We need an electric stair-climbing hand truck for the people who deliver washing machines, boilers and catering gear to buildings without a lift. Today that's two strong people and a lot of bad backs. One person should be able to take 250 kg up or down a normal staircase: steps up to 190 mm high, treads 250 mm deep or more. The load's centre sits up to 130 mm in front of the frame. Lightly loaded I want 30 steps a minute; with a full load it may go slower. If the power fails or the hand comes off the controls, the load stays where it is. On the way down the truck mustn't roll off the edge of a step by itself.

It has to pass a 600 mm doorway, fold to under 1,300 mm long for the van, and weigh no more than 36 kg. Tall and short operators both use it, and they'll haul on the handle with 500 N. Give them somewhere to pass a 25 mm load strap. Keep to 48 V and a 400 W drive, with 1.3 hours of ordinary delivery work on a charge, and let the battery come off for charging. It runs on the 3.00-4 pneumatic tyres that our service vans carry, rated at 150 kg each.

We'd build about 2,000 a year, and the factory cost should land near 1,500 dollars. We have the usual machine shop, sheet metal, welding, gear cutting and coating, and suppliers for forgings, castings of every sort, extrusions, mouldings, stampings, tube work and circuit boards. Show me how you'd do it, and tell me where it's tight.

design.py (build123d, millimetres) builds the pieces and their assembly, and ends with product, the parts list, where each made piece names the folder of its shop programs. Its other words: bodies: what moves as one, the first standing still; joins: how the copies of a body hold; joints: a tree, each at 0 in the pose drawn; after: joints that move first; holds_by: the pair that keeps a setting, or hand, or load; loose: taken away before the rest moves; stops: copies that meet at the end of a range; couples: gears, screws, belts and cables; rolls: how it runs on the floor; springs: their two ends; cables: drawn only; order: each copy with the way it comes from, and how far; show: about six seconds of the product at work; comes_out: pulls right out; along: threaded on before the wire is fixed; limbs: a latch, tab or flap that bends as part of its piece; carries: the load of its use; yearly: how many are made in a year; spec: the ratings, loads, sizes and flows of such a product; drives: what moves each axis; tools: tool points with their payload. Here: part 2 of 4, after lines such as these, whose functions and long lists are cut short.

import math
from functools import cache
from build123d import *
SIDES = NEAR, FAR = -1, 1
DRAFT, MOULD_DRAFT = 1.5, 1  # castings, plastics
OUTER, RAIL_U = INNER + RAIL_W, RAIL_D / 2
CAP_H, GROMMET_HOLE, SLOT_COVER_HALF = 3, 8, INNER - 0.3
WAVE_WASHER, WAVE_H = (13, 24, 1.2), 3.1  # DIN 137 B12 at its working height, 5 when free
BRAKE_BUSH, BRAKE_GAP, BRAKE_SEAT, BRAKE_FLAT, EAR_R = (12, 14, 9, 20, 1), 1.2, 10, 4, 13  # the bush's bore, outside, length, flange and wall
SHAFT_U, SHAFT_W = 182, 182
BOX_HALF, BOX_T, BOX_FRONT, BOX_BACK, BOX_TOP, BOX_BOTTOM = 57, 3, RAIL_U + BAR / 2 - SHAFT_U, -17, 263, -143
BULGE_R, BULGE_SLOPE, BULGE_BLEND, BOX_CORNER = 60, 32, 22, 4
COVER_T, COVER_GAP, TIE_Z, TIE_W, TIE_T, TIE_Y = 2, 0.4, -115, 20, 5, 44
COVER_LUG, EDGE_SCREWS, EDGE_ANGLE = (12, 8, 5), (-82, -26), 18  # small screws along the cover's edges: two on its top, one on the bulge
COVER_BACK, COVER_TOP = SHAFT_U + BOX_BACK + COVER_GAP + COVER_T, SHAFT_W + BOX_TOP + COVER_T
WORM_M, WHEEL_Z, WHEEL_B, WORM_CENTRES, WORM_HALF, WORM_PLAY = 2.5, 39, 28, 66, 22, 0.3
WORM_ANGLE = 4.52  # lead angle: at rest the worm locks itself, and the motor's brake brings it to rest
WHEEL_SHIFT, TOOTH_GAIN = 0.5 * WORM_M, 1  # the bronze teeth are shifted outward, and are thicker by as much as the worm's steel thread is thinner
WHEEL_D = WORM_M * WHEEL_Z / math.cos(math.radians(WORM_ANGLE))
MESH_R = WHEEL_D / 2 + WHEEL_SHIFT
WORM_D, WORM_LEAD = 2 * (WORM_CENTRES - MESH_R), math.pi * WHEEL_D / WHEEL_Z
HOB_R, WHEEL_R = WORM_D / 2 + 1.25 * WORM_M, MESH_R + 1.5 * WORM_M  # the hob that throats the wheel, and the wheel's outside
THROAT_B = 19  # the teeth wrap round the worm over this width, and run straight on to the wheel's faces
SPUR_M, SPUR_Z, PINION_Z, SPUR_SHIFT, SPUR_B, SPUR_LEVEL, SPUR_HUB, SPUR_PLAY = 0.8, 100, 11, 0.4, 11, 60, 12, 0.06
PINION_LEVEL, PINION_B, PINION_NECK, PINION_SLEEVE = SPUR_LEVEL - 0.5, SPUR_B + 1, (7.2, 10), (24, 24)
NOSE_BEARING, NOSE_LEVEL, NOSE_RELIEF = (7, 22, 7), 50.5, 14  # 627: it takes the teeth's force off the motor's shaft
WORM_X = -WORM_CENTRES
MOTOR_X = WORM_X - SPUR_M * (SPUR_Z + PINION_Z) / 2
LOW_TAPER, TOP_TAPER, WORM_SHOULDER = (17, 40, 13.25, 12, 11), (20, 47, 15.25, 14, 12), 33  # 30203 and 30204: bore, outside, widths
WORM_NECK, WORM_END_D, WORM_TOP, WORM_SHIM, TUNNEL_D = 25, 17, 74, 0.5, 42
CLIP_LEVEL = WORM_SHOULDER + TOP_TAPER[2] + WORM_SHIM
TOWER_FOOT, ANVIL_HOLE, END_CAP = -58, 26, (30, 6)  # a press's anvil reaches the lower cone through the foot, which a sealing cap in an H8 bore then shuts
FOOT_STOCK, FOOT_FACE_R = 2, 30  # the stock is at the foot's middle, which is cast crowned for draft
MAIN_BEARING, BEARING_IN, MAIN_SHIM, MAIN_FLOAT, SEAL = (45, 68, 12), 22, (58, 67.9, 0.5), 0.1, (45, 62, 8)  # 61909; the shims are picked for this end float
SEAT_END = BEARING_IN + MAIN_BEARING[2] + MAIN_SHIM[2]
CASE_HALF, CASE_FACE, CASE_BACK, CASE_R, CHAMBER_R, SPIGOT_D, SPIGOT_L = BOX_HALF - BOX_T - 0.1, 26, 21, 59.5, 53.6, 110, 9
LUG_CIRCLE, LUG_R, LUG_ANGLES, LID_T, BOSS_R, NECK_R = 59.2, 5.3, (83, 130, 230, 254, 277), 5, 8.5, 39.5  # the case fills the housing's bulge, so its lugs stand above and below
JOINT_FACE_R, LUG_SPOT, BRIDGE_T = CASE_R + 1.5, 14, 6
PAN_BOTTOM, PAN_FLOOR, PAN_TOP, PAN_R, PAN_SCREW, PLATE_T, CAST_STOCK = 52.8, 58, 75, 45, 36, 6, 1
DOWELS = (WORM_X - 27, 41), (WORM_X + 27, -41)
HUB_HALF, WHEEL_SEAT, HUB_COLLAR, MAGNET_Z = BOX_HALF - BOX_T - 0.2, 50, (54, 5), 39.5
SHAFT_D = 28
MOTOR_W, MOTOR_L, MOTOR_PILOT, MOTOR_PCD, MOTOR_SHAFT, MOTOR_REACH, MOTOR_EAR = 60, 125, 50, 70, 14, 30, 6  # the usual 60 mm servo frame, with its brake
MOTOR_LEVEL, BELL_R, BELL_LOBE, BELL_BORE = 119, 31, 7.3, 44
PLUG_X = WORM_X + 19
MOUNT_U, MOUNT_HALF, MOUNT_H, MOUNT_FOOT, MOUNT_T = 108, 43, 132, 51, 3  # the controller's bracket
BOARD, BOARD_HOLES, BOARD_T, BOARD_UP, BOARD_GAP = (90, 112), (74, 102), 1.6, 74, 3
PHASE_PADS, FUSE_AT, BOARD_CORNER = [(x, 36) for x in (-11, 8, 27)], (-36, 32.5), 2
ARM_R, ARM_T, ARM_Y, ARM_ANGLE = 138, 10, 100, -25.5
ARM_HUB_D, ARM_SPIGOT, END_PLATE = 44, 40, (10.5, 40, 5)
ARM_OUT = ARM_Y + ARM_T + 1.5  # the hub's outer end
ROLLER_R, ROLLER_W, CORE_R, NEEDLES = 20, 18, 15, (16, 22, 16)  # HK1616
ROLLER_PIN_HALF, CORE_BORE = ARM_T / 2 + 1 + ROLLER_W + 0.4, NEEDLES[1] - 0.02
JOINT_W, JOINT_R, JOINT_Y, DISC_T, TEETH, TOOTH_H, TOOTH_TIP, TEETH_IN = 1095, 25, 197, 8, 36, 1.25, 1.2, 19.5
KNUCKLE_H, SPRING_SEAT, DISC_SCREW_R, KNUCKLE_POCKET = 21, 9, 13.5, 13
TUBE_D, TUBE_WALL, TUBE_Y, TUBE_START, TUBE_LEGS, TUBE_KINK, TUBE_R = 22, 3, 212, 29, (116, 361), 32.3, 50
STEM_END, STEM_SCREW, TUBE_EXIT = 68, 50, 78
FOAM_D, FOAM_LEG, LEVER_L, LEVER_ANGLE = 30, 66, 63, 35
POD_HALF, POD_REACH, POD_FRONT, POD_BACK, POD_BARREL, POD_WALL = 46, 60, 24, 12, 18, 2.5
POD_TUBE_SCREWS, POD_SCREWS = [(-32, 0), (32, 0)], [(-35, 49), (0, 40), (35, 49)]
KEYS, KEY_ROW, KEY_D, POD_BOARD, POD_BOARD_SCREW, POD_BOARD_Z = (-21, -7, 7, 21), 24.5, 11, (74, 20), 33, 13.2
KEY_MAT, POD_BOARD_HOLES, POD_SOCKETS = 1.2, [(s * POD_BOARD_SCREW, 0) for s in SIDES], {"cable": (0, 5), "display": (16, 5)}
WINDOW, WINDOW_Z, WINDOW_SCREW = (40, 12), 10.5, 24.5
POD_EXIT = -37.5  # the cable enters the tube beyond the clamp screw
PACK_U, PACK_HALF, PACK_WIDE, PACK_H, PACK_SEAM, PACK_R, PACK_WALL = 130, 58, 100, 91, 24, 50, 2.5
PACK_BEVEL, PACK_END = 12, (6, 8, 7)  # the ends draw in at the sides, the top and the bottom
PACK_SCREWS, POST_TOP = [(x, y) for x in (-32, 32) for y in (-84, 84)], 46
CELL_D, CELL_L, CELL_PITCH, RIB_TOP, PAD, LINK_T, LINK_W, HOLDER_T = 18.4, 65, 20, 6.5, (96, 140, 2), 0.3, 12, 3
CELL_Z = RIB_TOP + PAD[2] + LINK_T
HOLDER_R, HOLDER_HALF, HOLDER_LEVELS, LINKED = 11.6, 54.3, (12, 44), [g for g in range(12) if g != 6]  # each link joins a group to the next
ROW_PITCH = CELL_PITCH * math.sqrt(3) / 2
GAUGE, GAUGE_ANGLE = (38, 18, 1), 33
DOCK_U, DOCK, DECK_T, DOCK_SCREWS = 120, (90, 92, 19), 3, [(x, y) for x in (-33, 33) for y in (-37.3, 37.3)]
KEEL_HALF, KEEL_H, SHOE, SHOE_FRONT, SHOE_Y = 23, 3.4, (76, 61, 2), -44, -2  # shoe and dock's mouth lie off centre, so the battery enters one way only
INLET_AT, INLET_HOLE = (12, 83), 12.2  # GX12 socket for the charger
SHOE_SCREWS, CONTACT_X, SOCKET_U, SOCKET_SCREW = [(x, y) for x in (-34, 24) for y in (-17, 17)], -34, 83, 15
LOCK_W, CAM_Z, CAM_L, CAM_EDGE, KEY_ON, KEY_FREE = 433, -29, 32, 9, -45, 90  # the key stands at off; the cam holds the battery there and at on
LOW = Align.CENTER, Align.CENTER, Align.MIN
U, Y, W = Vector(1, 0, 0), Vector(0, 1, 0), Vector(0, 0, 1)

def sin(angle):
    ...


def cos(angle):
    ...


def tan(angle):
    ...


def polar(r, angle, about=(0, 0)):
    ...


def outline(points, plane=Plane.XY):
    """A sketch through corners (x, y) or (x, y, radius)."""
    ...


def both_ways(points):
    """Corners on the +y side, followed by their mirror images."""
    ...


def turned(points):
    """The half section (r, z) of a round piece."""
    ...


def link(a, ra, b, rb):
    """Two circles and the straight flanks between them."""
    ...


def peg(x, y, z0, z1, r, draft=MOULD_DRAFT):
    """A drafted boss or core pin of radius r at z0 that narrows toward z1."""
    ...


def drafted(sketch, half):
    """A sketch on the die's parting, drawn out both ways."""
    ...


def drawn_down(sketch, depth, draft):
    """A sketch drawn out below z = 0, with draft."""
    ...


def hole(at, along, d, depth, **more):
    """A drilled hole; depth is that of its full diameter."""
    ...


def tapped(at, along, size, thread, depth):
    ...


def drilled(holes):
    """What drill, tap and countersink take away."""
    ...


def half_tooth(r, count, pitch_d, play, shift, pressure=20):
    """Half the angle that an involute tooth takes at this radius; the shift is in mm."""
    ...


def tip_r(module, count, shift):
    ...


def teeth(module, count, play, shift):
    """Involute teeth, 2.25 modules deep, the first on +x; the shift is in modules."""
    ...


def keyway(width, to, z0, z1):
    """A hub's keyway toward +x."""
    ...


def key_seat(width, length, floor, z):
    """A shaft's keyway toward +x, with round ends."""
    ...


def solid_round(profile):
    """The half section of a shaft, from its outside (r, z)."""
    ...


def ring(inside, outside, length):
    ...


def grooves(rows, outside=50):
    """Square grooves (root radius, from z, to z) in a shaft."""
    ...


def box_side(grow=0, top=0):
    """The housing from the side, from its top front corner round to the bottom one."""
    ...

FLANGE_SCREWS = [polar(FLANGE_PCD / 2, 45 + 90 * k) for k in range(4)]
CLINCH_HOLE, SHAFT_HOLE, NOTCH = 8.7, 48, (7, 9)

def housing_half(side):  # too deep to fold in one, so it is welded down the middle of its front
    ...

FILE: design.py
def make_far_housing():
    return housing_half(FAR)


TIE_HOLES = [tapped((s * TIE_Y, 0, TIE_T), -W, 4, TIE_T + 2, TIE_T + 4) for s in SIDES]


def make_housing_tie():
    with BuildPart() as part:
        Box(2 * (BOX_HALF - BOX_T), TIE_W, TIE_T, align=LOW)
        add(drilled(TIE_HOLES), mode=Mode.SUBTRACT)
    return part.part


EDGE_Y = BOX_HALF - BOX_T - COVER_LUG[1] / 2
LUG_HOLE = tapped((0, 0, 0), -W, 3, COVER_LUG[2] + 1.5, COVER_LUG[2] + 3)


def edge_seats(out=0):
    """Where the cover's small screws stand, so far out from the side walls' edges; z points outward."""
    bend = BULGE_R + COVER_GAP
    bulge, slope = polar(bend + out if out else math.sqrt(bend**2 - (COVER_LUG[0] / 2)**2), EDGE_ANGLE), polar(1, EDGE_ANGLE)
    rows = [*[(x, BOX_TOP + out, W) for x in EDGE_SCREWS], (*bulge, Vector(slope[0], 0, slope[1]))]
    return [Plane((x, s * EDGE_Y, z), x_dir=Y.cross(outward), z_dir=outward) for x, z, outward in rows for s in SIDES]


def make_cover_lug():
    with BuildPart() as part:
        with Locations((0, 0, -COVER_LUG[2])):
            Box(*COVER_LUG, align=LOW)
        add(drilled([LUG_HOLE]), mode=Mode.SUBTRACT)
    return part.part


def cover_top_cuts():
    """The edge screws, and under the dock: its screws, the contacts' screws and leads, and the slot for the lock's cam."""
    with BuildSketch() as sketch:
        with Locations(*[(x, s * EDGE_Y) for x in EDGE_SCREWS for s in SIDES]):
            Circle(1.7)
        with Locations(*[(DOCK_U + x - SHAFT_U, y) for x, y in DOCK_SCREWS]):
            Circle(2.15)
        with Locations(*[(SOCKET_U - SHAFT_U, s * SOCKET_SCREW) for s in SIDES]):
            Circle(1.7)
        with Locations((SOCKET_U - SHAFT_U, 0)):
            SlotOverall(16, 8, rotation=90)
        with Locations((COVER_BACK + CAM_Z + 1 - SHAFT_U, 0)):
            SlotOverall(2 * CAM_L + 2, 4, rotation=90)
    return sketch.sketch


def cover_back_cuts():
    """x is across the truck."""
    with BuildSketch() as sketch:
        with Locations(*[(s * TIE_Y, TIE_Z) for s in SIDES]):
            Circle(2.25)
    return sketch.sketch


COVER_HOLES = [hole((COVER_BACK - SHAFT_U, 0, LOCK_W - SHAFT_W), -U, 12.2, 2 * COVER_T), *[hole(seat.origin, -seat.z_dir, 3.4, 2 * COVER_T) for seat in edge_seats(COVER_T)[-2:]]]


def make_housing_cover():
    with BuildPart() as part:
        extrude(outline(box_side(COVER_GAP + COVER_T, COVER_T), Plane.XZ), BOX_HALF, both=True)
        extrude(outline(box_side(COVER_GAP), Plane.XZ), BOX_HALF, both=True, mode=Mode.SUBTRACT)
        extrude(Plane.XY.offset(BOX_TOP) * cover_top_cuts(), COVER_T, mode=Mode.SUBTRACT)
        extrude(Plane.YZ.offset(BOX_BACK) * cover_back_cuts(), 2 * COVER_T, mode=Mode.SUBTRACT)
        add(drilled(COVER_HOLES), mode=Mode.SUBTRACT)
    return part.part


# Reducer: x back, y up, z toward the near side, about the climbing shaft ----------------------------------------------------
LUGS = [polar(LUG_CIRCLE, a) for a in LUG_ANGLES]
PAN_SCREWS = [(WORM_X + i * PAN_SCREW, k * PAN_SCREW) for i in (-1, 1) for k in (-1, 1)]
PAN_REACH = PAN_SCREW + 5.5


def upright(y, x=0):
    """A plane square to the worm, whose x is the case's and whose y is the truck's."""
    return Plane((x, y, 0), x_dir=U, z_dir=Y)


def scalloped(r, places, lobe, blend):
    """A circle with lobes, blended in."""
    with BuildSketch() as sketch:
        Circle(r)
        with Locations(*places):
            Circle(lobe)
        corners = [v for v in sketch.vertices() if abs(math.hypot(v.X, v.Y) - r) < 1e-3 and any(abs(math.dist((v.X, v.Y), p) - lobe) < 1e-3 for p in places)]
        fillet(corners, blend)
    return sketch.sketch


def pan_outline():
    return both_ways([(WORM_X + PAN_R + 4, 0, 30), (WORM_X + PAN_REACH + 0.5, PAN_REACH + 1.5, 6), (WORM_X, PAN_R + 8, 60), (WORM_X - PAN_REACH, PAN_REACH + 1.5, 6), (MOTOR_X - 17, 12, 10), (MOTOR_X - 18, 0)])


def pan_room():
    """Room for the spur pair."""
    with BuildSketch() as sketch:
        with Locations((WORM_X, 0)):
            Circle(PAN_R)
        add(link((MOTOR_X, 0), NOSE_BEARING[1] / 2 + 2, (WORM_X, 0), 0.75 * PAN_R))
        fillet([v for v in sketch.vertices() if abs(v.Y) > 1 and v.X > MOTOR_X], 3)
    return sketch.sketch


def case_outside():
    top = PAN_TOP + CAST_STOCK
    with BuildPart() as pan:
        extrude(outline(pan_outline(), upright(PAN_BOTTOM - 1)), top - PAN_BOTTOM + 1)
        with BuildSketch():  # draft under and over the pan
            with Locations((WORM_X, (PAN_BOTTOM + top + 1.5) / 2)):
                Rectangle(200, top + 1.5 - PAN_BOTTOM)
        extrude(amount=55, both=True, taper=1.1, mode=Mode.INTERSECT)
    with BuildPart() as part:
        drum = scalloped(CASE_R, LUGS, LUG_R + 0.5, 3) + outline([(WORM_X + 21, 25), (WORM_X + 21, PAN_FLOOR - 1), (0, PAN_FLOOR - 1)])
        extrude(drum, CASE_FACE + CAST_STOCK, taper=1.1)
        add(drawn_down(drum, CASE_BACK, 1.1))
        add(Pos(0, 0, -CASE_BACK) * drawn_down(scalloped(NECK_R + 0.5, FLANGE_SCREWS, BOSS_R + 0.5, 4), CASE_HALF + CAST_STOCK - CASE_BACK, DRAFT))
        bridge = outline(both_ways([(WORM_X + 10, 30, 4), (FLANGE_SCREWS[1][0], 36)]))  # ties the tower to the flange's bosses, which feed it as it freezes
        add(Pos(0, 0, -CASE_BACK) * drawn_down(bridge, BRIDGE_T, DRAFT))
        tower = [(0, TOWER_FOOT - FOOT_STOCK), (25, TOWER_FOOT - CAST_STOCK, 4), (25, 22, 6), (28.5, 30, 6), (28.5, PAN_FLOOR - 1), (0, PAN_FLOOR - 1)]
        revolve(outline([(WORM_X + r, y, *blend) for r, y, *blend in tower]), Axis((WORM_X, 0, 0), Y))
        add(pan.part)
        add(drafted(outline([(MOTOR_X - 16, NOSE_LEVEL - 5, 3), (WORM_X - 25, NOSE_LEVEL - 5), (WORM_X - 25, PAN_BOTTOM + 2), (MOTOR_X - 16, PAN_BOTTOM + 2)]), 15.5))  # under the pinion's bearing
    return part.part


def case_cores():
    """The wheel's chamber, the bore behind it, and the worm's tunnel with the spur pair's room."""
    floor = CHAMBER_FLOOR
    with BuildPart() as chamber:
        revolve(solid_round([(CHAMBER_R, floor, 1), (CHAMBER_R + 0.8, CASE_FACE + CAST_STOCK)]))
    with BuildPart() as bore:
        revolve(solid_round([(SEAL[1] / 2 - 1, -CASE_HALF - CAST_STOCK), (SEAL[1] / 2 - 1.8, floor)]))
    with BuildPart() as tunnel:
        add(upright(PAN_TOP + 3) * drawn_down(pan_room(), PAN_TOP + 3 - PAN_FLOOR, DRAFT))
        add(upright(0, WORM_X - 5) * make_round([(12.8, LOW_SEAT + 1, 2), (14.2, PAN_FLOOR + 1)]))  # off centre: the drill opens the way to the wheel
    return chamber.part, bore.part, tunnel.part


def case_casting():
    with BuildPart() as part:
        add(case_outside())
        add(case_cores(), mode=Mode.SUBTRACT)
    return part.part


CASE_LID_HOLES = [tapped((x, y, CASE_FACE), -W, 5, 13, 16) for x, y in LUGS]
CASE_FLANGE_HOLES = [tapped((x, y, -CASE_HALF), W, 8, 19, 22) for x, y in FLANGE_SCREWS]
CASE_TOP_HOLES = [*[tapped((x, PAN_TOP, -y), -Y, 5, 12, 14.5) for x, y in PAN_SCREWS], *[hole((x, PAN_TOP, -y), -Y, 3.98, 9, reamed=True) for x, y in DOWELS]]
LOW_SEAT, END_CAP_SEAT, TUNNEL_TOP = -WORM_SHOULDER - LOW_TAPER[2], TOWER_FOOT + END_CAP[1], WORM_SHOULDER - 2
CLIP_GROOVE = 49.5, 1.85  # DIN 472, 47 x 1.75
MAIN_SEAT, NOSE_SEAT, LEAD_IN = MAIN_BEARING[1] + 0.02, NOSE_BEARING[1] - 0.01, 0.8  # H7: the outer rings slide in; M7
CHAMBER_FLOOR, BORED_TO = 4.5 - CASE_BACK, -WHEEL_B / 2 - 1


def make_gear_case():
    seat, seal, spigot = MAIN_SEAT / 2, SEAL[1] / 2, SPIGOT_D / 2
    with BuildPart() as part:
        add(case_casting())
        split(bisect_by=Plane.XY.offset(-CASE_HALF))
        split(bisect_by=upright(PAN_TOP), keep=Keep.BOTTOM)
        revolve(solid_round([(seal + LEAD_IN, -CASE_HALF), (seal, LEAD_IN - CASE_HALF), (seal, -SEAT_END), (seat, -SEAT_END), (seat, CHAMBER_FLOOR - LEAD_IN), (seat + LEAD_IN, CHAMBER_FLOOR),
                             (seat + LEAD_IN, BORED_TO), (spigot, BORED_TO), (spigot, CASE_FACE - LEAD_IN), (spigot + LEAD_IN, CASE_FACE), (JOINT_FACE_R, CASE_FACE), (JOINT_FACE_R, 2 * CASE_FACE)]), mode=Mode.SUBTRACT)
        with Locations(*[(x, y, CASE_FACE) for x, y in LUGS]):
            Cylinder(LUG_SPOT / 2, CASE_FACE, align=LOW, mode=Mode.SUBTRACT)
        low, top, clip, nose, cap = LOW_TAPER[1] / 2, TOP_TAPER[1] / 2, CLIP_GROOVE[0] / 2, NOSE_SEAT / 2, END_CAP[0] / 2
        foot = [(FOOT_FACE_R, TOWER_FOOT - FOOT_STOCK), (FOOT_FACE_R, TOWER_FOOT), (cap + LEAD_IN, TOWER_FOOT), (cap, TOWER_FOOT + LEAD_IN), (cap, END_CAP_SEAT), (ANVIL_HOLE / 2, END_CAP_SEAT), (ANVIL_HOLE / 2, LOW_SEAT)]
        tunnel = [(low, LOW_SEAT), (low, -WORM_SHOULDER - LEAD_IN), (low + LEAD_IN, -WORM_SHOULDER), (TUNNEL_D / 2, -WORM_SHOULDER), (TUNNEL_D / 2, TUNNEL_TOP), (top, TUNNEL_TOP),
                  (top, CLIP_LEVEL - 0.1), (clip, CLIP_LEVEL - 0.1), (clip, CLIP_LEVEL + 1.75), (top, CLIP_LEVEL + 1.75), (top, PAN_FLOOR - LEAD_IN), (top + LEAD_IN, PAN_FLOOR)]
        pocket = [(NOSE_RELIEF / 2, NOSE_LEVEL - 1), (NOSE_RELIEF / 2, NOSE_LEVEL), (nose, NOSE_LEVEL), (nose, PAN_FLOOR - 0.5), (nose + 0.5, PAN_FLOOR)]
        add([upright(0, WORM_X) * make_round([*foot, *tunnel]), upright(0, MOTOR_X) * make_round(pocket)], mode=Mode.SUBTRACT)
        add(drilled(CASE_LID_HOLES + CASE_FLANGE_HOLES + CASE_TOP_HOLES), mode=Mode.SUBTRACT)
    return part.part


LID_IN, LID_OUT = -SPIGOT_L, CASE_HALF - CASE_FACE
O_RING, O_GROOVE = (105, 2.5), (SPIGOT_D / 2 - 2, -6.6, -3.45)
LID_HOLES = [*[hole((x, y, LID_T), -W, 5.5, LID_T + 1) for x, y in LUGS], *[tapped((x, y, LID_OUT), -W, 8, 19, 22) for x, y in FLANGE_SCREWS]]
SENSOR_HOLE = hole((0, NECK_R + 0.5, MAGNET_Z - CASE_FACE), -Y, 7, 14, tap=8, tap_depth=12, pitch=1)


def side_cover_core():
    with BuildPart() as part:
        revolve(solid_round([(33, LID_IN - CAST_STOCK), (32.5, 7), (29.7, 8), (29, LID_OUT + CAST_STOCK)]))
    return part.part


def side_cover_casting():
    with BuildPart() as part:
        extrude(Pos(0, 0, -CAST_STOCK) * scalloped(CASE_R - 0.5, LUGS, LUG_R + 0.2, 3), LID_T + CAST_STOCK, taper=DRAFT)
        extrude(Pos(0, 0, LID_T) * scalloped(NECK_R + 0.3, FLANGE_SCREWS, BOSS_R, 4), LID_OUT + CAST_STOCK - LID_T, taper=DRAFT)
        add(peg(0, 0, -CAST_STOCK, LID_IN - CAST_STOCK, SPIGOT_D / 2 + 1.2, DRAFT))
        add(side_cover_core(), mode=Mode.SUBTRACT)
    return part.part


def side_cover_spigot():
    r = SPIGOT_D / 2 - 0.025
    return [(r - 0.8, LID_IN), (r, LID_IN + 0.8), (r, 0)]


def side_cover_bore():
    seat, depth = MAIN_SEAT / 2, SEAT_END + MAIN_FLOAT - CASE_FACE
    return [(seat + LEAD_IN, LID_IN), (seat, LID_IN + LEAD_IN), (seat, depth), (SEAL[1] / 2, depth), (SEAL[1] / 2, LID_OUT - 0.5), (SEAL[1] / 2 + 0.5, LID_OUT)]


def make_side_cover():
    with BuildPart() as part:
        add(side_cover_casting())
        split(bisect_by=Plane.XY.offset(LID_OUT), keep=Keep.BOTTOM)
        revolve(turned([(0, LID_IN), *side_cover_spigot(), (70, 0), (70, -20), (0, -20)]), mode=Mode.SUBTRACT)
        revolve(solid_round(side_cover_bore()), mode=Mode.SUBTRACT)
        add(grooves([O_GROOVE], 70), mode=Mode.SUBTRACT)
        add(drilled([*LID_HOLES, SENSOR_HOLE]), mode=Mode.SUBTRACT)
    return part.part

MOTOR_EARS, BELL_H = [polar(MOTOR_PCD / 2, 45 + 90 * k) for k in range(4)], MOTOR_LEVEL - PAN_TOP
MOTOR_SCREWS = [(MOTOR_X + x, y) for x, y in MOTOR_EARS]
PLATE_HOLES = [*[hole((x, y, 0), W, 5.5, PLATE_T + 1) for x, y in PAN_SCREWS], *[hole((x, y, 0), W, 4.02, PLATE_T + 2, reamed=True) for x, y in DOWELS],
               hole((PLUG_X, 0, 0), W, 9, PLATE_T + 4, tap=10, tap_depth=PLATE_T + 2, pitch=1)]
BELL_HOLES = [tapped((x, y, BELL_H), -W, 5, 13, 16) for x, y in MOTOR_SCREWS]
PILOT_DEPTH, PINION_HOLE = 3.3, 20


def bell_core():
    return peg(MOTOR_X, 0, BELL_H + CAST_STOCK, PLATE_T, BELL_BORE / 2, DRAFT)


def motor_plate_casting():
    """A lid for the spur pair, with a bell that holds the motor over the pinion's sleeve."""
    bell = Pos(MOTOR_X, 0) * scalloped(BELL_R + 1, MOTOR_EARS, BELL_LOBE + 1, 3)
    with BuildPart() as part:
        extrude(outline(pan_outline(), Plane.XY.offset(-CAST_STOCK)), PLATE_T + CAST_STOCK, taper=DRAFT)
        extrude(Pos(0, 0, -CAST_STOCK) * bell, BELL_H + 2 * CAST_STOCK, taper=DRAFT)
        add([bell_core(), peg(MOTOR_X, 0, -CAST_STOCK, PLATE_T, PINION_HOLE / 2, DRAFT)], mode=Mode.SUBTRACT)
    return part.part


def make_motor_plate():  # sealed to case and motor with liquid gasket
    with BuildPart() as part:
        add(motor_plate_casting())
        split(bisect_by=Plane.XY)
        split(bisect_by=Plane.XY.offset(BELL_H), keep=Keep.BOTTOM)
        with Locations((MOTOR_X, 0, 0)):
            add(make_round([(MOTOR_PILOT / 2, BELL_H - PILOT_DEPTH), *chamfered_bore(MOTOR_PILOT, 0, BELL_H)[2:]]), mode=Mode.SUBTRACT)
        add(drilled(PLATE_HOLES + BELL_HOLES), mode=Mode.SUBTRACT)
    return part.part


def worm_profile():
    low, top, end, tip, neck = LOW_TAPER[0] / 2 + 0.007, TOP_TAPER[0] / 2 + 0.007, WORM_END_D / 2, WORM_D / 2 + WORM_M, WORM_NECK / 2
    foot, seat = -WORM_SHOULDER - LOW_TAPER[3], SPUR_LEVEL - SPUR_HUB
    return [(low - 0.6, foot), (low, foot + 0.6), (low, -WORM_SHOULDER), (neck, -WORM_SHOULDER), (neck, -WORM_HALF), (tip, -WORM_HALF), (tip, WORM_HALF), (neck, WORM_HALF), (neck, WORM_SHOULDER),
            (top, WORM_SHOULDER), (top, seat - 0.6), (top - 0.6, seat), (end - 0.015, seat), (end - 0.015, WORM_TOP - 0.5), (end - 0.5, WORM_TOP)]


WORM_GROOVES = [(8.1, SPUR_LEVEL + SPUR_B, SPUR_LEVEL + SPUR_B + 1.1)]  # circlip DIN 471, 17 x 1
WORM_KEY = 5, 20, WORM_END_D / 2 - 3, SPUR_LEVEL - 0.5  # width, length, floor, place
WORM_ROOT = WORM_D / 2 - 1.25 * WORM_M
WORM_GAP = WORM_LEAD / 2 + TOOTH_GAIN + WORM_PLAY - 2 * 1.25 * WORM_M * tan(20)  # at the root


def make_worm():
    out = WORM_D / 2 + WORM_M + 0.3
    wide = WORM_GAP / 2 + (out - WORM_ROOT) * tan(20)
    groove = Solid.sweep(turned(both_ways([(WORM_ROOT, WORM_GAP / 2), (out, wide)])).face(), Wire(Edge.make_helix(WORM_LEAD, WORM_LEAD, WORM_D / 2)), is_frenet=True)
    with BuildPart() as part:
        revolve(solid_round(worm_profile()), revolution_arc=360)
        for turn in range(-4, 4):
            add(Pos(0, 0, turn * WORM_LEAD) * groove, mode=Mode.SUBTRACT, clean=False)
        add([*grooves(WORM_GROOVES), key_seat(*WORM_KEY)], mode=Mode.SUBTRACT, clean=False)
    return part.part


WHEEL_KEY, WHEEL_KEYWAY, WHEEL_PLAY = (14, 32, WHEEL_SEAT / 2 - 5.5, 4), WHEEL_SEAT / 2 + 3.8, 0.25
THROAT_R = MESH_R + WORM_M


def throat(z):
    """How much less deep the hob cuts at this distance from the wheel's middle."""
    return HOB_R - math.sqrt(HOB_R**2 - min(abs(z), THROAT_B / 2)**2)


def wheel_gap():
    """The way that the hob sweeps between two teeth: it wraps round the worm, and slants at its lead angle."""
    pressure = math.degrees(math.atan(tan(20) / cos(WORM_ANGLE)))
    middle, ends = [k * THROAT_B / 8 for k in range(-4, 5)], [(s * THROAT_B / 2, s * (WHEEL_B + 1) / 2) for s in SIDES]
    with BuildPart() as gap:
        for stations in (middle, *ends):
            for z in stations:
                root, turn = MESH_R - 1.25 * WORM_M + throat(z), 180 / WHEEL_Z + math.degrees(2 * z * tan(WORM_ANGLE) / WHEEL_D)
                radii = root, (root + WHEEL_R + 1) / 2, WHEEL_R + 1
                left, right = [[polar(r, turn + s * (180 / WHEEL_Z - half_tooth(r, WHEEL_Z, WHEEL_D, WHEEL_PLAY - TOOTH_GAIN, WHEEL_SHIFT + throat(z), pressure))) for r in radii] for s in SIDES]
                with BuildSketch(Plane.XY.offset(z)):
                    with BuildLine():
                        ThreePointArc(*left)
                        Line(left[2], right[2])
                        ThreePointArc(*right[::-1])
                        Line(right[0], left[0])
                    make_face()
            loft()
    return gap.part


def make_worm_wheel():  # throated, so that it bears on the worm along lines
    with BuildPart() as part:
        with BuildSketch(Plane.XZ):
            add(outline([*chamfered_bore(WHEEL_SEAT, -WHEEL_B / 2, WHEEL_B / 2, 0.8), *both_ways([(WHEEL_R, WHEEL_B / 2)])]))
            with Locations((THROAT_R + HOB_R, 0)):
                Circle(HOB_R, mode=Mode.SUBTRACT)
        revolve()
        with PolarLocations(0, WHEEL_Z):
            add(wheel_gap(), mode=Mode.SUBTRACT)
        add(keyway(WHEEL_KEY[0], WHEEL_KEYWAY, -WHEEL_B, WHEEL_B), mode=Mode.SUBTRACT)
    return part.part


def chamfered_bore(d, z0, z1, lead=0.5):
    return [(d / 2 + lead, z0), (d / 2, z0 + lead), (d / 2, z1 - lead), (d / 2 + lead, z1)]


def hollow_hub_profile():
    journal, seat, collar = MAIN_BEARING[0] / 2 + 0.007, WHEEL_SEAT / 2 + 0.04, HUB_COLLAR[0] / 2  # the wheel is shrunk on
    shoulder, foot = MAIN_BEARING[0] / 2 + 3, -WHEEL_B / 2 - HUB_COLLAR[1]
    return [(journal - 1, -HUB_HALF), (journal, -HUB_HALF + 1), (journal, -BEARING_IN), (shoulder, -BEARING_IN), (shoulder, foot), (collar, foot), (collar, -WHEEL_B / 2), (seat, -WHEEL_B / 2),
            (seat, BEARING_IN - 0.8), (seat - 0.8, BEARING_IN), (journal, BEARING_IN), (journal, HUB_HALF - 1), (journal - 1, HUB_HALF)]


SHAFT_KEYWAY = 8, SHAFT_D / 2 + 3.3  # DIN 6885, 8 x 7
MAGNET_SEAT, MAGNET_FLOOR = 6.1, MAIN_BEARING[0] / 2 - 3.4
HUB_KEY_TURN = 180  # the wheel's key lies opposite the shaft's


def make_hollow_hub():
    with BuildPart() as part:
        revolve(solid_round(hollow_hub_profile()))
        Hole(SHAFT_D / 2)
        add([keyway(*SHAFT_KEYWAY, -HUB_HALF, HUB_HALF), Rot(0, 0, HUB_KEY_TURN) * key_seat(*WHEEL_KEY)], mode=Mode.SUBTRACT)
        with Locations(*[Plane((0, s * MAGNET_FLOOR, MAGNET_Z), z_dir=s * Y) for s in SIDES]):
            Cylinder(MAGNET_SEAT / 2, 5, align=LOW, mode=Mode.SUBTRACT)
    return part.part


SHAFT_HALF = ARM_OUT - 1
SHAFT_KEYS = [(8, 90, SHAFT_D / 2 - 4, 0), *[(8, 50, SHAFT_D / 2 - 4, s * 82) for s in SIDES]]
SHAFT_HOLES = [tapped((0, 0, s * SHAFT_HALF), -s * W, 10, 21, 25) for s in SIDES]


def shaft_profile(r=SHAFT_D / 2 - 0.02):
    return [(r - 1, -SHAFT_HALF), (r, 1 - SHAFT_HALF), (r, SHAFT_HALF - 1), (r - 1, SHAFT_HALF)]


def make_climbing_shaft():
    with BuildPart() as part:
        revolve(solid_round(shaft_profile()))
        add([*[key_seat(*key) for key in SHAFT_KEYS], *drilled(SHAFT_HOLES)], mode=Mode.SUBTRACT)
    return part.part


SPUR_HUB_D, PINION_BORE, SPUR_KEYWAY, PINION_KEYWAY = 30, MOTOR_SHAFT + 0.03, (5, WORM_END_D / 2 + 2.3), (5, MOTOR_SHAFT / 2 + 2.3)


def make_spur_wheel():
    with BuildPart() as part:
        extrude(teeth(SPUR_M, SPUR_Z, SPUR_PLAY, -SPUR_SHIFT), SPUR_B)
        with Locations((0, 0, -SPUR_HUB)):
            Cylinder(SPUR_HUB_D / 2, SPUR_HUB, align=LOW)
        revolve(solid_round(chamfered_bore(WORM_END_D, -SPUR_HUB, SPUR_B)), mode=Mode.SUBTRACT)
        add(keyway(*SPUR_KEYWAY, -SPUR_HUB, SPUR_B), mode=Mode.SUBTRACT)
    return part.part


def pinion_profile():
    """Nose, teeth, a neck for the hob to run out in, and the sleeve that takes the motor's shaft."""
    nose, tip, neck, sleeve = NOSE_BEARING[0] / 2 - 0.01, tip_r(SPUR_M, PINION_Z, SPUR_SHIFT), PINION_NECK[0] / 2, PINION_SLEEVE[0] / 2
    foot, cone = NOSE_LEVEL + 0.5 - PINION_LEVEL, PINION_B + PINION_NECK[1]
    return [(nose - 0.5, foot), (nose, foot + 0.5), (nose, 0), (tip, 0), (tip, PINION_B), (neck, PINION_B), (neck, cone), (tip, cone), (sleeve, cone + 3.5), (sleeve, cone + 3.5 + PINION_SLEEVE[1])]


PINION_TOP, SHAFT_END = pinion_profile()[-1][1], MOTOR_LEVEL - MOTOR_REACH - PINION_LEVEL
PINION_PILOT, KEYWAY_END = hole((0, 0, PINION_TOP), -W, 13, PINION_TOP - SHAFT_END + 1), SHAFT_END + 2


def make_pinion():
    profile = pinion_profile()
    with BuildPart() as part:
        extrude(teeth(SPUR_M, PINION_Z, SPUR_PLAY, SPUR_SHIFT), PINION_B)
        for end in (profile[:3], profile[5:]):
            revolve(solid_round(end))
        revolve(solid_round([(PINION_BORE / 2, SHAFT_END - 1), *chamfered_bore(PINION_BORE, 0, PINION_TOP)[2:]]), mode=Mode.SUBTRACT)
        add([*drilled([PINION_PILOT]), keyway(*PINION_KEYWAY, KEYWAY_END, PINION_TOP)], mode=Mode.SUBTRACT)
    return part.part


BOARD_SCREWS = [(i * BOARD_HOLES[0] / 2, k * BOARD_HOLES[1] / 2) for i in (-1, 1) for k in (-1, 1)]
MOUNT_FOOT_HOLES = [*[(SHAFT_U + x - MOUNT_U, y, 5.5) for x, y in PAN_SCREWS[2:]], (SHAFT_U + PLUG_X - MOUNT_U, 0, 18)]
MOUNT_HOLES_UP = [tapped((MOUNT_T, y, BOARD_UP + z), -U, 3, MOUNT_T + 1.5, MOUNT_T + 3) for y, z in BOARD_SCREWS]


def make_controller_bracket():  # leads the controller's heat into the gear case
    angle = [(0, 0, 2 * MOUNT_T), (MOUNT_FOOT, 0), (MOUNT_FOOT, MOUNT_T), (MOUNT_T, MOUNT_T, MOUNT_T), (MOUNT_T, MOUNT_H), (0, MOUNT_H)]
    with BuildPart() as part:
        extrude(outline(angle, Plane.XZ), MOUNT_HALF, both=True)
        for x, y, d in MOUNT_FOOT_HOLES:
            with Locations((x, y)):
                Hole(d / 2, 2 * MOUNT_T)
        add(drilled(MOUNT_HOLES_UP), mode=Mode.SUBTRACT)
    return part.part


def board(size, holes, d):
    with BuildPart() as part:
        with BuildSketch():
            RectangleRounded(*size, BOARD_CORNER)
            with Locations(*holes):
                Circle(d / 2, mode=Mode.SUBTRACT)
        extrude(amount=BOARD_T)
    return part.part


def make_controller_board():
    with BuildPart() as part:
        add(board(BOARD, BOARD_SCREWS, 3.2))
        with Locations(FUSE_AT):
            Hole(1.3)
        with Locations(*PHASE_PADS):
            Hole(4.3 / 2)
    return part.part


# Climbing arms ----------------------------------------------------------------------------------------------------------
ARM_TIPS = [polar(ARM_R, ARM_ANGLE), polar(-ARM_R, ARM_ANGLE)]
ARM_HOLES = [hole((x, y, ARM_T), -W, NEEDLES[0] - 0.03, ARM_T + 2, reamed=True) for x, y in ARM_TIPS]


def arm_blank():
    with BuildSketch() as sketch:
        with BuildSketch(mode=Mode.PRIVATE) as half:
            with BuildLine():
                ThreePointArc((0, 24), (78, 9), polar(11, 30, ARM_TIPS[0]))
                Line(polar(11, 30, ARM_TIPS[0]), polar(10, 200, ARM_TIPS[0]))
                ThreePointArc(polar(10, 200, ARM_TIPS[0]), (76, -20), (0, -11))
                Line((0, -11), (0, 24))
            make_face()
            with Locations(ARM_TIPS[0]):
                Circle(CORE_R)
        with PolarLocations(0, 2):
            add(half.sketch)
        Circle(26)
        fillet([v for v in sketch.vertices() if 20 < abs(v.X) < 27 and abs(v.Y) > 4 and v.X * v.Y < 0], 8)
        Circle(ARM_SPIGOT / 2 + 0.1, mode=Mode.SUBTRACT)
    return sketch.sketch


def make_climbing_arm():
    with BuildPart() as part:
        extrude(arm_blank(), ARM_T)
        add(drilled(ARM_HOLES), mode=Mode.SUBTRACT)
    return part.part


def arm_hub_profile():
    r, spigot, shoulder, end = ARM_HUB_D / 2, ARM_SPIGOT / 2, ARM_Y - HUB_HALF, ARM_OUT - HUB_HALF
    return [(r - 1, 0), (r, 1), (r, shoulder), (spigot, shoulder), (spigot, end - 0.6), (spigot - 0.6, end)]


def make_arm_hub():
    with BuildPart() as part:
        revolve(solid_round(arm_hub_profile()))
        revolve(solid_round(chamfered_bore(SHAFT_D, 0, ARM_OUT - HUB_HALF, 0.8)), mode=Mode.SUBTRACT)
        add(keyway(*SHAFT_KEYWAY, 0, ARM_OUT), mode=Mode.SUBTRACT)
    return part.part


def make_end_plate():
    return ring(*END_PLATE)


def roller_pin_profile(r=NEEDLES[0] / 2):
    return [(r - 0.8, -ROLLER_PIN_HALF), (r, 0.8 - ROLLER_PIN_HALF), (r, ROLLER_PIN_HALF - 0.8), (r - 0.8, ROLLER_PIN_HALF)]


ROLLER_PIN_HOLES = [tapped((0, 0, s * ROLLER_PIN_HALF), -s * W, 8, 13, 16) for s in SIDES]


def make_roller_pin():
    with BuildPart() as part:
        revolve(solid_round(roller_pin_profile()))
        add(drilled(ROLLER_PIN_HOLES), mode=Mode.SUBTRACT)
    return part.part


def make_roller_core():
    with BuildPart() as part:
        Cylinder(CORE_R, ROLLER_W)
        revolve(solid_round(chamfered_bore(CORE_BORE, -ROLLER_W / 2, ROLLER_W / 2, 0.3)), mode=Mode.SUBTRACT)
    return part.part


def make_roller_tread():
    with BuildPart() as part:
        revolve(turned(both_ways([(CORE_R, ROLLER_W / 2), (ROLLER_R - 0.2, ROLLER_W / 2, 2.5), (ROLLER_R, 0)])))
    return part.part


# Handle ---------------------------------------------------------------------------------------------------------------
def tooth_gaps(way, first):
    """The gaps of face teeth that point along z (way 1) or against it; all flanks run to the middle, so the two halves mesh."""
    half = 180 / TEETH
    with BuildPart() as gap:
        for r in (TEETH_IN - 0.7, JOINT_R + 1):
            high = way * TOOTH_H * r / JOINT_R
            with BuildSketch(Plane.YZ.offset(r)):
                Polygon((0, -high), (r * tan(half), high / cos(half)), (-r * tan(half), high / cos(half)), align=None)
        loft(ruled=True)
    return [Rot(0, 0, first + 2 * half * k) * gap.part for k in range(TEETH)]


def crest(r):
    """The teeth come almost to an edge at every radius, so they can't stand tip on tip."""
    return TOOTH_TIP * r / JOINT_R


STEM_Z, TEETH_OUT = TUBE_Y - JOINT_Y, JOINT_R - 0.4
KNUCKLE_HOLES = [hole((0, 0, KNUCKLE_H), -W, 8.5, KNUCKLE_H - SPRING_SEAT + 1), tapped((TUBE_D / 2 - TUBE_WALL, -STEM_SCREW, STEM_Z), -U, 4, TUBE_D - 2, TUBE_D)]


def knuckle_casting():
    """z points outward from the teeth, the stem along -y."""
    stem = TUBE_D / 2 - TUBE_WALL - 0.15
    with BuildPart() as part:
        revolve(turned([(0, SPRING_SEAT), (7.3, SPRING_SEAT), (7.7, 1.5), (10, 1.5), (10.3, KNUCKLE_POCKET, 2), (TEETH_IN - 0.3, KNUCKLE_POCKET, 2), (TEETH_IN, -crest(TEETH_IN)),
                        (TEETH_OUT, -crest(TEETH_OUT)), (JOINT_R, STEM_Z), (JOINT_R - 2.5, STEM_Z + 3, 3), (11, KNUCKLE_H - 1, 3), (8.5, KNUCKLE_H), (0, KNUCKLE_H)]))
        add(tooth_gaps(-1, 0), mode=Mode.SUBTRACT)
        shank = [(0, -15), (TUBE_D / 2, -15.5, 5), (TUBE_D / 2, 0.1 - TUBE_START), (stem, -TUBE_START), (stem, -STEM_END, 1.5), (0, -STEM_END)]
        revolve(outline(shank, Plane.XY.offset(STEM_Z)), Axis((0, 0, STEM_Z), Y))
    return part.part


def make_knuckle():
    with BuildPart() as part:
        add(knuckle_casting())
        add(drilled(KNUCKLE_HOLES), mode=Mode.SUBTRACT)
    return part.part


DISC_HOLES = [hole((0, 0, -1.5), -W, 8.5, DISC_T), *[hole((0, s * DISC_SCREW_R, TOOTH_TIP), -W, 5.5, DISC_T + 2, countersink=11.3 + 2 * (TOOTH_TIP + 1.5)) for s in SIDES]]


def disc_casting():
    with BuildPart() as part:
        revolve(turned([(0, -DISC_T - 3), (JOINT_R - 0.2, -DISC_T - 3), (JOINT_R, -DISC_T), (TEETH_OUT, crest(TEETH_OUT)), (TEETH_IN, crest(TEETH_IN)), (TEETH_IN - 0.2, -1.5), (0, -1.5)]))
        add(tooth_gaps(1, 180 / TEETH), mode=Mode.SUBTRACT)
        channel = both_ways([(-DISC_T, RAIL_U + 0.1), (-DISC_T - 4, RAIL_U + 0.3)])  # two lips straddle the rail
        extrude(outline([(x, z) for z, x in channel], Plane.XZ), JOINT_R + 1, both=True, mode=Mode.SUBTRACT)
    return part.part


def make_tooth_disc():
    with BuildPart() as part:
        add(disc_casting())
        add(drilled(DISC_HOLES), mode=Mode.SUBTRACT)
    return part.part


LEG_WAY = Vector(-sin(TUBE_KINK), 0, -cos(TUBE_KINK))
KINK = Vector(0, 0, -TUBE_LEGS[0])
GRIP = KINK + LEG_WAY * TUBE_LEGS[1]
POD_WAY = Vector(-cos(TUBE_KINK), 0, sin(TUBE_KINK))
TUBE_HOLES = [*[hole((-TUBE_D / 2, s * TUBE_Y, -STEM_SCREW), U, 4.3, TUBE_D + 1) for s in SIDES], hole((0, TUBE_Y + TUBE_D / 2, -TUBE_EXIT), -Y, GROMMET_HOLE, 5),
              *[hole(GRIP + Y * x - LEG_WAY * (TUBE_D / 2), LEG_WAY, 4.3, TUBE_D + 1) for x, _ in POD_TUBE_SCREWS], hole(GRIP - Y * POD_EXIT + POD_WAY * (TUBE_D / 2), -POD_WAY, GROMMET_HOLE, 5)]


def bent_tube(corners, outside, inside):
    with BuildPart() as part:
        with BuildLine() as path:
            FilletPolyline(*corners, radius=TUBE_R)
        with BuildSketch(Plane(corners[0], z_dir=Vector(corners[1]) - Vector(corners[0]))):
            Circle(outside / 2)
            Circle(inside / 2, mode=Mode.SUBTRACT)
        sweep(path=path.line)
    return part.part


def make_handle_tube():
    leg = [Vector(0, 0, -TUBE_START), KINK, GRIP]
    with BuildPart() as part:
        add(bent_tube([p - Y * TUBE_Y for p in leg] + [p + Y * TUBE_Y for p in reversed(leg)], TUBE_D, TUBE_D - 2 * TUBE_WALL))
        add(drilled(TUBE_HOLES), mode=Mode.SUBTRACT)
    return part.part


def make_foam_grip():
    return bent_tube([(0, POD_HALF + 1.5, 0), (0, TUBE_Y, 0), (0, TUBE_Y, -FOAM_LEG)], FOAM_D, TUBE_D)


# Control pod: x along the grip, y away from it, z out through the keys -----------------------------------------------------
POD_DRAFT = 2


def pod_body(way, inset=0):
    """The front (way 1) or back half, solid."""
    high, half, r = (POD_FRONT if way > 0 else POD_BACK) - inset, POD_HALF - inset, POD_BARREL - inset
    with BuildPart() as part:
        extrude(outline([(x * half, y, 10 - inset) for x, y in ((-1, inset - 13), (1, inset - 13), (1, POD_REACH - inset), (-1, POD_REACH - inset))]), way * high, taper=POD_DRAFT)
        fillet(part.edges().group_by(Axis.Z)[-1 if way > 0 else 0], 5.5 - inset)
        barrel = [(-half - 1.2, 0), (-half - 0.6, r, 3.2 - inset), (half + 0.6, r, 3.2 - inset), (half + 1.2, 0)]
        revolve(outline(barrel), Axis((0, 0, 0), way * U), 180)
    return part.part


def pod_end():
    """The end wall's outer face, at the display."""
    return Plane((0, POD_REACH - WINDOW_Z * tan(POD_DRAFT), WINDOW_Z), x_dir=-U, z_dir=(0, cos(POD_DRAFT), sin(POD_DRAFT)))


def pod_window():
    """The display's window and its two screw holes, which a slide forms."""
    with BuildPart() as part:
        with BuildSketch(Plane((0, POD_REACH + 1, WINDOW_Z), x_dir=U, z_dir=-Y)):
            RectangleRounded(WINDOW[0] + 0.6, WINDOW[1] + 0.6, 1.5)
            with Locations((-WINDOW_SCREW, 0), (WINDOW_SCREW, 0)):
                Circle(1.25)
        extrude(amount=POD_WALL + 2, taper=MOULD_DRAFT)
    return part.part


def pod_tube():
    return Solid.make_cylinder(TUBE_D / 2, 4 * POD_HALF, Plane((-2 * POD_HALF, 0, 0), z_dir=U))


def make_pod_front():
    roof = POD_FRONT - POD_WALL
    with BuildPart() as part:
        add(pod_body(1))
        add(pod_body(1, POD_WALL), mode=Mode.SUBTRACT)
        bosses = [*[(x, y, TUBE_D / 2 - 2, 4.2, 1.6) for x, y in POD_TUBE_SCREWS], *[(x, y, 0, 3.3, 1.2) for x, y in POD_SCREWS],
                  *[(s * POD_BOARD_SCREW, KEY_ROW, POD_BOARD_Z + BOARD_T, 3, 1.2) for s in SIDES]]
        add([peg(x, y, roof + 0.5, z, r) for x, y, z, r, _ in bosses])
        add([peg(x, y, z, roof + 0.5, pilot, 0.5) for x, y, z, _, pilot in bosses], mode=Mode.SUBTRACT)
        add([pod_tube(), pod_window(), *[peg(x, KEY_ROW, roof, POD_FRONT + 1, KEY_D / 2 + 0.35, 2) for x in KEYS]], mode=Mode.SUBTRACT)
    return part.part


POD_SEATS = [*[(x, y, -14.5, 3.9, 2.15) for x, y in POD_TUBE_SCREWS], *[(x, y, -8 if x else -POD_BACK, 3, 1.6) for x, y in POD_SCREWS]]  # head's seat, its radius, the hole's


def pod_counterbores():
    return [peg(x, y, -POD_BARREL - 1, z, r + 0.2) for x, y, z, r, _ in POD_SEATS if z != -POD_BACK]


def make_pod_back():
    with BuildPart() as part:
        add(pod_body(-1))
        add(pod_body(-1, POD_WALL), mode=Mode.SUBTRACT)
        add([peg(x, y, -POD_BACK + 1, 0, r + (1.9 if x else 0.4)) for x, y, _, r, _ in POD_SEATS[2:]])
        add([peg(x, y, -POD_BARREL + 1.5, -TUBE_D / 2 + 2, 5.5) for x, y in POD_TUBE_SCREWS])
        add([pod_tube(), *pod_counterbores(), *[peg(x, y, 0, -POD_BARREL - 1, r + 0.15, 0.5) for x, y, _, _, r in POD_SEATS]], mode=Mode.SUBTRACT)
    return part.part


def make_keypad():  # run, direction, speed and stop keys on one mat
    with BuildPart() as part:
        with BuildSketch():
            RectangleRounded(2 * KEYS[-1] + KEY_D + 5, KEY_D + 6, 3)
        extrude(amount=POD_BOARD_Z + BOARD_T + POD_WALL - POD_FRONT - 0.75, taper=2)  # its skirt is pinched on the board
        with BuildSketch(Plane.XY.offset(-8)):
            RectangleRounded(2 * KEYS[-1] + KEY_D + 1.8, KEY_D + 2.8, 2)
        extrude(amount=8 - KEY_MAT, taper=2, mode=Mode.SUBTRACT)
        add([peg(x, 0, 0, POD_WALL + 1.5, KEY_D / 2, 4) for x in KEYS])
        fillet(part.edges().group_by(Axis.Z)[-1], 1)
    return part.part


def make_pod_board():
    return board(POD_BOARD, POD_BOARD_HOLES, 3.2)


# Battery: x back, y across, z up from its underside --------------------------------------------------------------------------
def pack_stations(inset):
    """x, half width and whether it is an end, for the case's four sections."""
    stations = [(PACK_HALF - inset, PACK_WIDE - PACK_END[0] - 0.62 * inset, True), (PACK_HALF - PACK_BEVEL - 0.24 * inset, PACK_WIDE - inset, False)]
    return [(-x, half, end) for x, half, end in stations] + stations[::-1]


def pack_body(way, inset=0):
    """The lid (way 1) or the base, solid, lofted from end to end."""
    sections = []
    for x, half, end in pack_stations(inset):
        lean = math.copysign(DRAFT, x * way) * end
        plane = Plane((x, 0, PACK_SEAM), x_dir=Y, z_dir=(cos(lean), 0, sin(lean)))
        if way > 0:
            high, draw, r = PACK_H - PACK_SEAM - end * PACK_END[1] - inset * (0.55 if end else 1), 3, PACK_R - 7 * end - inset
        else:
            high, draw, r = end * PACK_END[2] - PACK_SEAM + inset * (0.6 if end else 1), 5 - end, 3.5 - inset
        sections.append(outline([(-half, 0), (half, 0), (half - draw, high, r), (draw - half, high, r)], plane).face())
    with BuildPart() as part:
        loft(sections, ruled=True)
    return part.part


def pack_plan(inset):
    return outline(both_ways([(x, half) for x, half, _ in pack_stations(inset)]), Plane.XY.offset(PACK_SEAM))


def gauge_plane():
    """Square to the lid's near shoulder."""
    centre = PACK_WIDE - 3 - PACK_R * tan(45 - math.degrees(math.atan(3 / (PACK_H - PACK_SEAM))) / 2)
    return Plane((0, -centre, PACK_H - PACK_R), x_dir=U, z_dir=(0, -cos(GAUGE_ANGLE), sin(GAUGE_ANGLE)))


GAUGE_LEAD = gauge_plane().from_local_coords((0, 0, PACK_R - 1))
PACK_TOP, PAD_SQUEEZE = CELL_Z + CELL_L + LINK_T + PAD[2], 0.3 * PAD[2]


def make_battery_lid():
    with BuildPart() as ribs:  # bosses, and ribs that hold the cells down
        add([peg(x, y, PACK_H, POST_TOP, 4.7) for x, y in PACK_SCREWS])
        with BuildSketch(Plane.XY.offset(PACK_H)):
            with Locations((0, -48), (0, 48)):
                Rectangle(80, 1.8)
        extrude(amount=PACK_TOP - PAD_SQUEEZE - PACK_H, taper=MOULD_DRAFT)
        add(pack_body(1, PACK_WALL / 2), mode=Mode.INTERSECT)
    with BuildPart() as part:
        add(pack_body(1))
        add(pack_body(1, PACK_WALL), mode=Mode.SUBTRACT)
        extrude(pack_plan(1.15), 2.2, taper=MOULD_DRAFT, mode=Mode.SUBTRACT)
        add(ribs.part)
        add([peg(x, y, POST_TOP, POST_TOP + 26, 1.65, 0.25) for x, y in PACK_SCREWS], mode=Mode.SUBTRACT)
        add(peg(0, GAUGE_LEAD.Y, GAUGE_LEAD.Z - 10, GAUGE_LEAD.Z + 10, 2.2), mode=Mode.SUBTRACT)
    return part.part


def base_keel():
    """Two runners and four bosses that carry the shoe."""
    with BuildPart() as part:
        with BuildSketch(Plane.XY.offset(0.5)):
            with Locations(*[(SHOE_FRONT + SHOE[0] / 2, s * (KEEL_HALF - 1.1)) for s in SIDES]):
                Rectangle(SHOE[0], 2.2)
        extrude(amount=-KEEL_H - 0.5, taper=MOULD_DRAFT)
        add([peg(x, y, 0.5, -KEEL_H, 4.4) for x, y in SHOE_SCREWS])
    return part.part


def base_wells():
    """Holes that open downward."""
    return [*[peg(x, y, -1, POST_TOP - PACK_WALL, 4.6) for x, y in PACK_SCREWS], *[peg(x, y, -KEEL_H, RIB_TOP - 1.5, 1.6, 0.5) for x, y in SHOE_SCREWS]]


def make_battery_base():
    with BuildPart() as part:
        add(pack_body(-1))
        add(pack_body(-1, PACK_WALL), mode=Mode.SUBTRACT)
        with BuildSketch(Plane.XY.offset(PACK_SEAM)):  # lip
            add(Pos(0, 0, -PACK_SEAM) * pack_plan(1.35))
            add(Pos(0, 0, -PACK_SEAM) * pack_plan(PACK_WALL), mode=Mode.SUBTRACT)
        extrude(amount=2)
        with BuildSketch(Plane.XY.offset(1)):  # ribs under the cells
            with Locations(*[(x, 0) for x in (-43, -22, -5, 12, 40)]):
                Rectangle(1.6, PAD[1])
        extrude(amount=RIB_TOP + PAD_SQUEEZE - 1, taper=MOULD_DRAFT)
        add([base_keel(), *[peg(x, y, 1, POST_TOP, 6.5) for x, y in PACK_SCREWS], *[peg(x, y, 1, RIB_TOP, 3.8) for x, y in SHOE_SCREWS]])
        add([*base_wells(), *[peg(x, y, POST_TOP, POST_TOP - 4, 2.15) for x, y in PACK_SCREWS], peg(CONTACT_X, 0, PACK_WALL + 1, -1, 6),
             peg(*INLET_AT, PACK_WALL, 0, INLET_HOLE / 2 + 0.05)], mode=Mode.SUBTRACT)
    return part.part

def shoe_blank():
    with BuildSketch() as sketch:
        with Locations((SHOE_FRONT + SHOE[0] / 2, SHOE_Y)):
            RectangleRounded(*SHOE[:2], 5)
        with Locations(*SHOE_SCREWS):
            Circle(2.15, mode=Mode.SUBTRACT)
        with Locations((CONTACT_X, 0)):
            Circle(6, mode=Mode.SUBTRACT)
        with Locations((COVER_BACK + CAM_Z + 1 - PACK_U, 0)):  # the lock's cam stands in this slot
            SlotOverall(38, 3.6, rotation=90, mode=Mode.SUBTRACT)
    return sketch.sketch


def make_battery_shoe():  # slides under the dock's deck
    with BuildPart() as part:
        extrude(shoe_blank(), SHOE[2])
    return part.part


def dock_body():
    with BuildPart() as part:
        with BuildSketch():
            RectangleRounded(*DOCK[:2], 4)
        extrude(amount=DOCK[2], taper=MOULD_DRAFT)
    return part.part


def dock_mouth():
    """The opening in the back wall, where the battery's shoe slides in."""
    with BuildPart() as part:
        with BuildSketch(Pos(DOCK[0] / 2, SHOE_Y)):
            Rectangle(12, SHOE[1] + 3.6)
        extrude(amount=DOCK[2] - DECK_T, taper=4)
    return part.part


def make_battery_dock():
    deck, stop = DOCK[2] - DECK_T, PACK_U + SHOE_FRONT - DOCK_U
    with BuildPart() as part:
        add(dock_body())
        with BuildSketch():
            RectangleRounded(DOCK[0] - 2 * PACK_WALL, DOCK[1] - 2 * PACK_WALL, 1.5)
        extrude(amount=deck, taper=MOULD_DRAFT, mode=Mode.SUBTRACT)
        add(dock_mouth(), mode=Mode.SUBTRACT)
        extrude(outline(both_ways([(stop, KEEL_HALF + 0.3), (DOCK[0] / 2 - 6, KEEL_HALF + 0.3), (DOCK[0] / 2 + 2, KEEL_HALF + 3)]), Plane.XY.offset(deck)), DECK_T, mode=Mode.SUBTRACT)
        add([peg(x, y, deck + 0.5, 0, 4) for x, y in DOCK_SCREWS])
        add([peg(x, y, 0, deck, 1.65, 0.5) for x, y in DOCK_SCREWS], mode=Mode.SUBTRACT)
    return part.part


def cell_groups():
    """13 groups of three cells, in the order of the series: out along the front rows, back along the rear ones."""
    place = lambda row, column: ((row - 2.5) * ROW_PITCH, (column - 3.25 + row % 2 / 2) * CELL_PITCH)
    return [[place(row, column) for row in (0, 1, 2)] for column in range(7)] + [[place(row, column) for row in (3, 4, 5)] for column in range(6, 0, -1)]


CELLS = [place for group in cell_groups() for place in group]


def make_cell_holder():
    with BuildPart() as part:
        with BuildSketch() as web:
            with Locations(*CELLS):
                Circle(HOLDER_R)
            Rectangle(2 * HOLDER_HALF, 2 * PACK_WIDE, mode=Mode.INTERSECT)
            with Locations(*CELLS):
                Circle(CELL_D / 2 + 0.15, mode=Mode.SUBTRACT)
        extrude(amount=HOLDER_T)
    return part.part


def link_outline(rows, width):
    """A zigzag strip over so many rows of cells, about the middle of its first row."""
    spine = [(-LINK_W / 2, 0), *[(k * ROW_PITCH, k % 2 * CELL_PITCH / 2) for k in range(rows)], ((rows - 1) * ROW_PITCH + LINK_W / 2, (rows - 1) % 2 * CELL_PITCH / 2)]
    return [(x, y - width / 2, 2) for x, y in spine] + [(x, y + width / 2, 2) for x, y in reversed(spine)]


LINKS = {"Cell link": (3, CELL_PITCH + LINK_W), "Cross link": (6, CELL_PITCH - 3), "End link": (3, CELL_PITCH - 3)}


def cell_strip(name):
    with BuildPart() as part:
        extrude(outline(link_outline(*LINKS[name])), LINK_T)
    return part.part


def make_cell_link():
    return cell_strip("Cell link")


def make_cross_link():
    return cell_strip("Cross link")


def make_end_link():
    return cell_strip("End link")


PAD_OUTLINE = both_ways([(-PAD[0] / 2, PAD[1] / 2, 8), (PAD[0] / 2, PAD[1] / 2, 8)])


def make_pack_pad():
    with BuildPart() as part:
        extrude(outline(PAD_OUTLINE), PAD[2])
    return part.part


# Bought parts ---------------------------------------------------------------------------------------------------------
BUTTON_HEADS = {3: (5.7, 1.65, 2), 4: (7.6, 2.2, 2.5), 5: (9.5, 2.75, 3), 6: (10.5, 3.3, 4), 8: (14, 4.4, 5), 10: (17.5, 5.5, 6)}
CAP_HEADS = {5: (8.5, 4), 6: (10, 5), 8: (13, 6)}
SUNK_HEADS = {5: (11.2, 3), 6: (13.44, 4)}
PAN_HEADS = {2: (4, 1.6), 2.9: (5.5, 2.4), 3: (5.6, 2.4), 3.9: (7.4, 3.2)}


def screw(head, d, length, socket=0, point=None):
    """head: its outline (r, z) from the shank round to the axis; socket: across flats, or 0 for a cross recess."""
    tip = point or (0.4 * d, 0.1 * d)
    top = head[-1][1]
    with BuildPart() as part:
        revolve(turned([(0, -length), (tip[0], -length), (d / 2, tip[1] - length), *head]))
        with BuildSketch(Plane.XY.offset(top)):
            if socket:
                RegularPolygon(socket / 2, 6, major_radius=False)
            else:
                Rectangle(d, d / 5)
                Rectangle(d / 5, d)
        extrude(amount=-0.38 * d, mode=Mode.SUBTRACT)
    return part.part


def make_button_screw(d, length):
    across, high, socket = BUTTON_HEADS[d]
    return screw([(d / 2, 0), (across / 2, 0), (across / 2, 0.15 * high), (0.41 * across, 0.8 * high, 0.3 * across), (0.22 * across, high), (0, high)], d, length, socket)


def make_cap_screw(d, length):
    across, socket = CAP_HEADS[d]
    return screw([(d / 2, 0), (across / 2, 0), (across / 2, 0.9 * d), (0.45 * across, d), (0, d)], d, length, socket)


def make_sunk_screw(d, length):
    across, socket = SUNK_HEADS[d]
    return screw([(d / 2, (d - across) / 2), (across / 2, 0), (0, 0)], d, length, socket)


def make_pan_screw(d, length):
    across, high = PAN_HEADS[d]
    return screw([(d / 2, 0), (across / 2, 0), (across / 2, high, 0.5 * high), (0, high)], d, length, point=(0.1 * d, 0.8 * d) if d % 1 else None)


def make_shoulder_screw(d, length, thread, long, across, high):
    return screw([(thread / 2, 0), (d / 2 - 0.02, 0), (d / 2 - 0.02, length), (across / 2, length), (across / 2, length + high, 0.6), (0, length + high)], thread, long, d / 2)


def make_nut(d, flats, high):
    with BuildPart() as part:
        with BuildSketch():
            RegularPolygon(flats / 2, 6, major_radius=False)
        extrude(amount=high)
        Hole(d / 2)
    return part.part


def make_clinch_nut():
    with BuildPart() as part:
        revolve(turned([(3, -0.9), (CLINCH_HOLE / 2, -0.9), (CLINCH_HOLE / 2, 0), (5.5, 0), (5.5, 4), (3, 4)]))
    return part.part


def make_dowel(d, length):
    with BuildPart() as part:
        Cylinder(d / 2, length, align=LOW)
        chamfer(part.edges().filter_by(GeomType.CIRCLE), 0.4)
    return part.part


def make_key(width, high, length):
    """DIN 6885 A; it lies along z with its underside on x = 0."""
    with BuildPart() as part:
        with BuildSketch(Plane((0, 0, 0), x_dir=W, z_dir=U)):
            SlotOverall(length, width)
        extrude(amount=high)
    return part.part


def make_wave_washer():
    inside, outside, thick = WAVE_WASHER
    wave = (WAVE_H - thick) / 2
    rim = lambda d: Edge.make_spline([(*polar(d / 2, turn), wave + wave * cos(3 * turn)) for turn in range(0, 360, 10)], periodic=True)
    with BuildPart() as part:
        extrude(Face.make_surface_from_curves(rim(inside), rim(outside)), thick, dir=W)
    return part.part


def make_flanged_bush():
    """Its flange stands on z = 0."""
    bore, outside, length, flange, wall = BRAKE_BUSH
    with BuildPart() as part:
        revolve(turned([(bore / 2, wall - length), (outside / 2 - 0.2, wall - length), (outside / 2, wall - length + 0.6), (outside / 2, 0), (flange / 2, 0), (flange / 2, wall), (bore / 2, wall, 0.9)]))
    return part.part


def make_bearing_ring(size, outer):
    bore, outside, wide = size
    race = bore + 0.32 * (outside - bore)
    return ring(race + 0.3, outside, wide) if outer else ring(bore, race, wide)
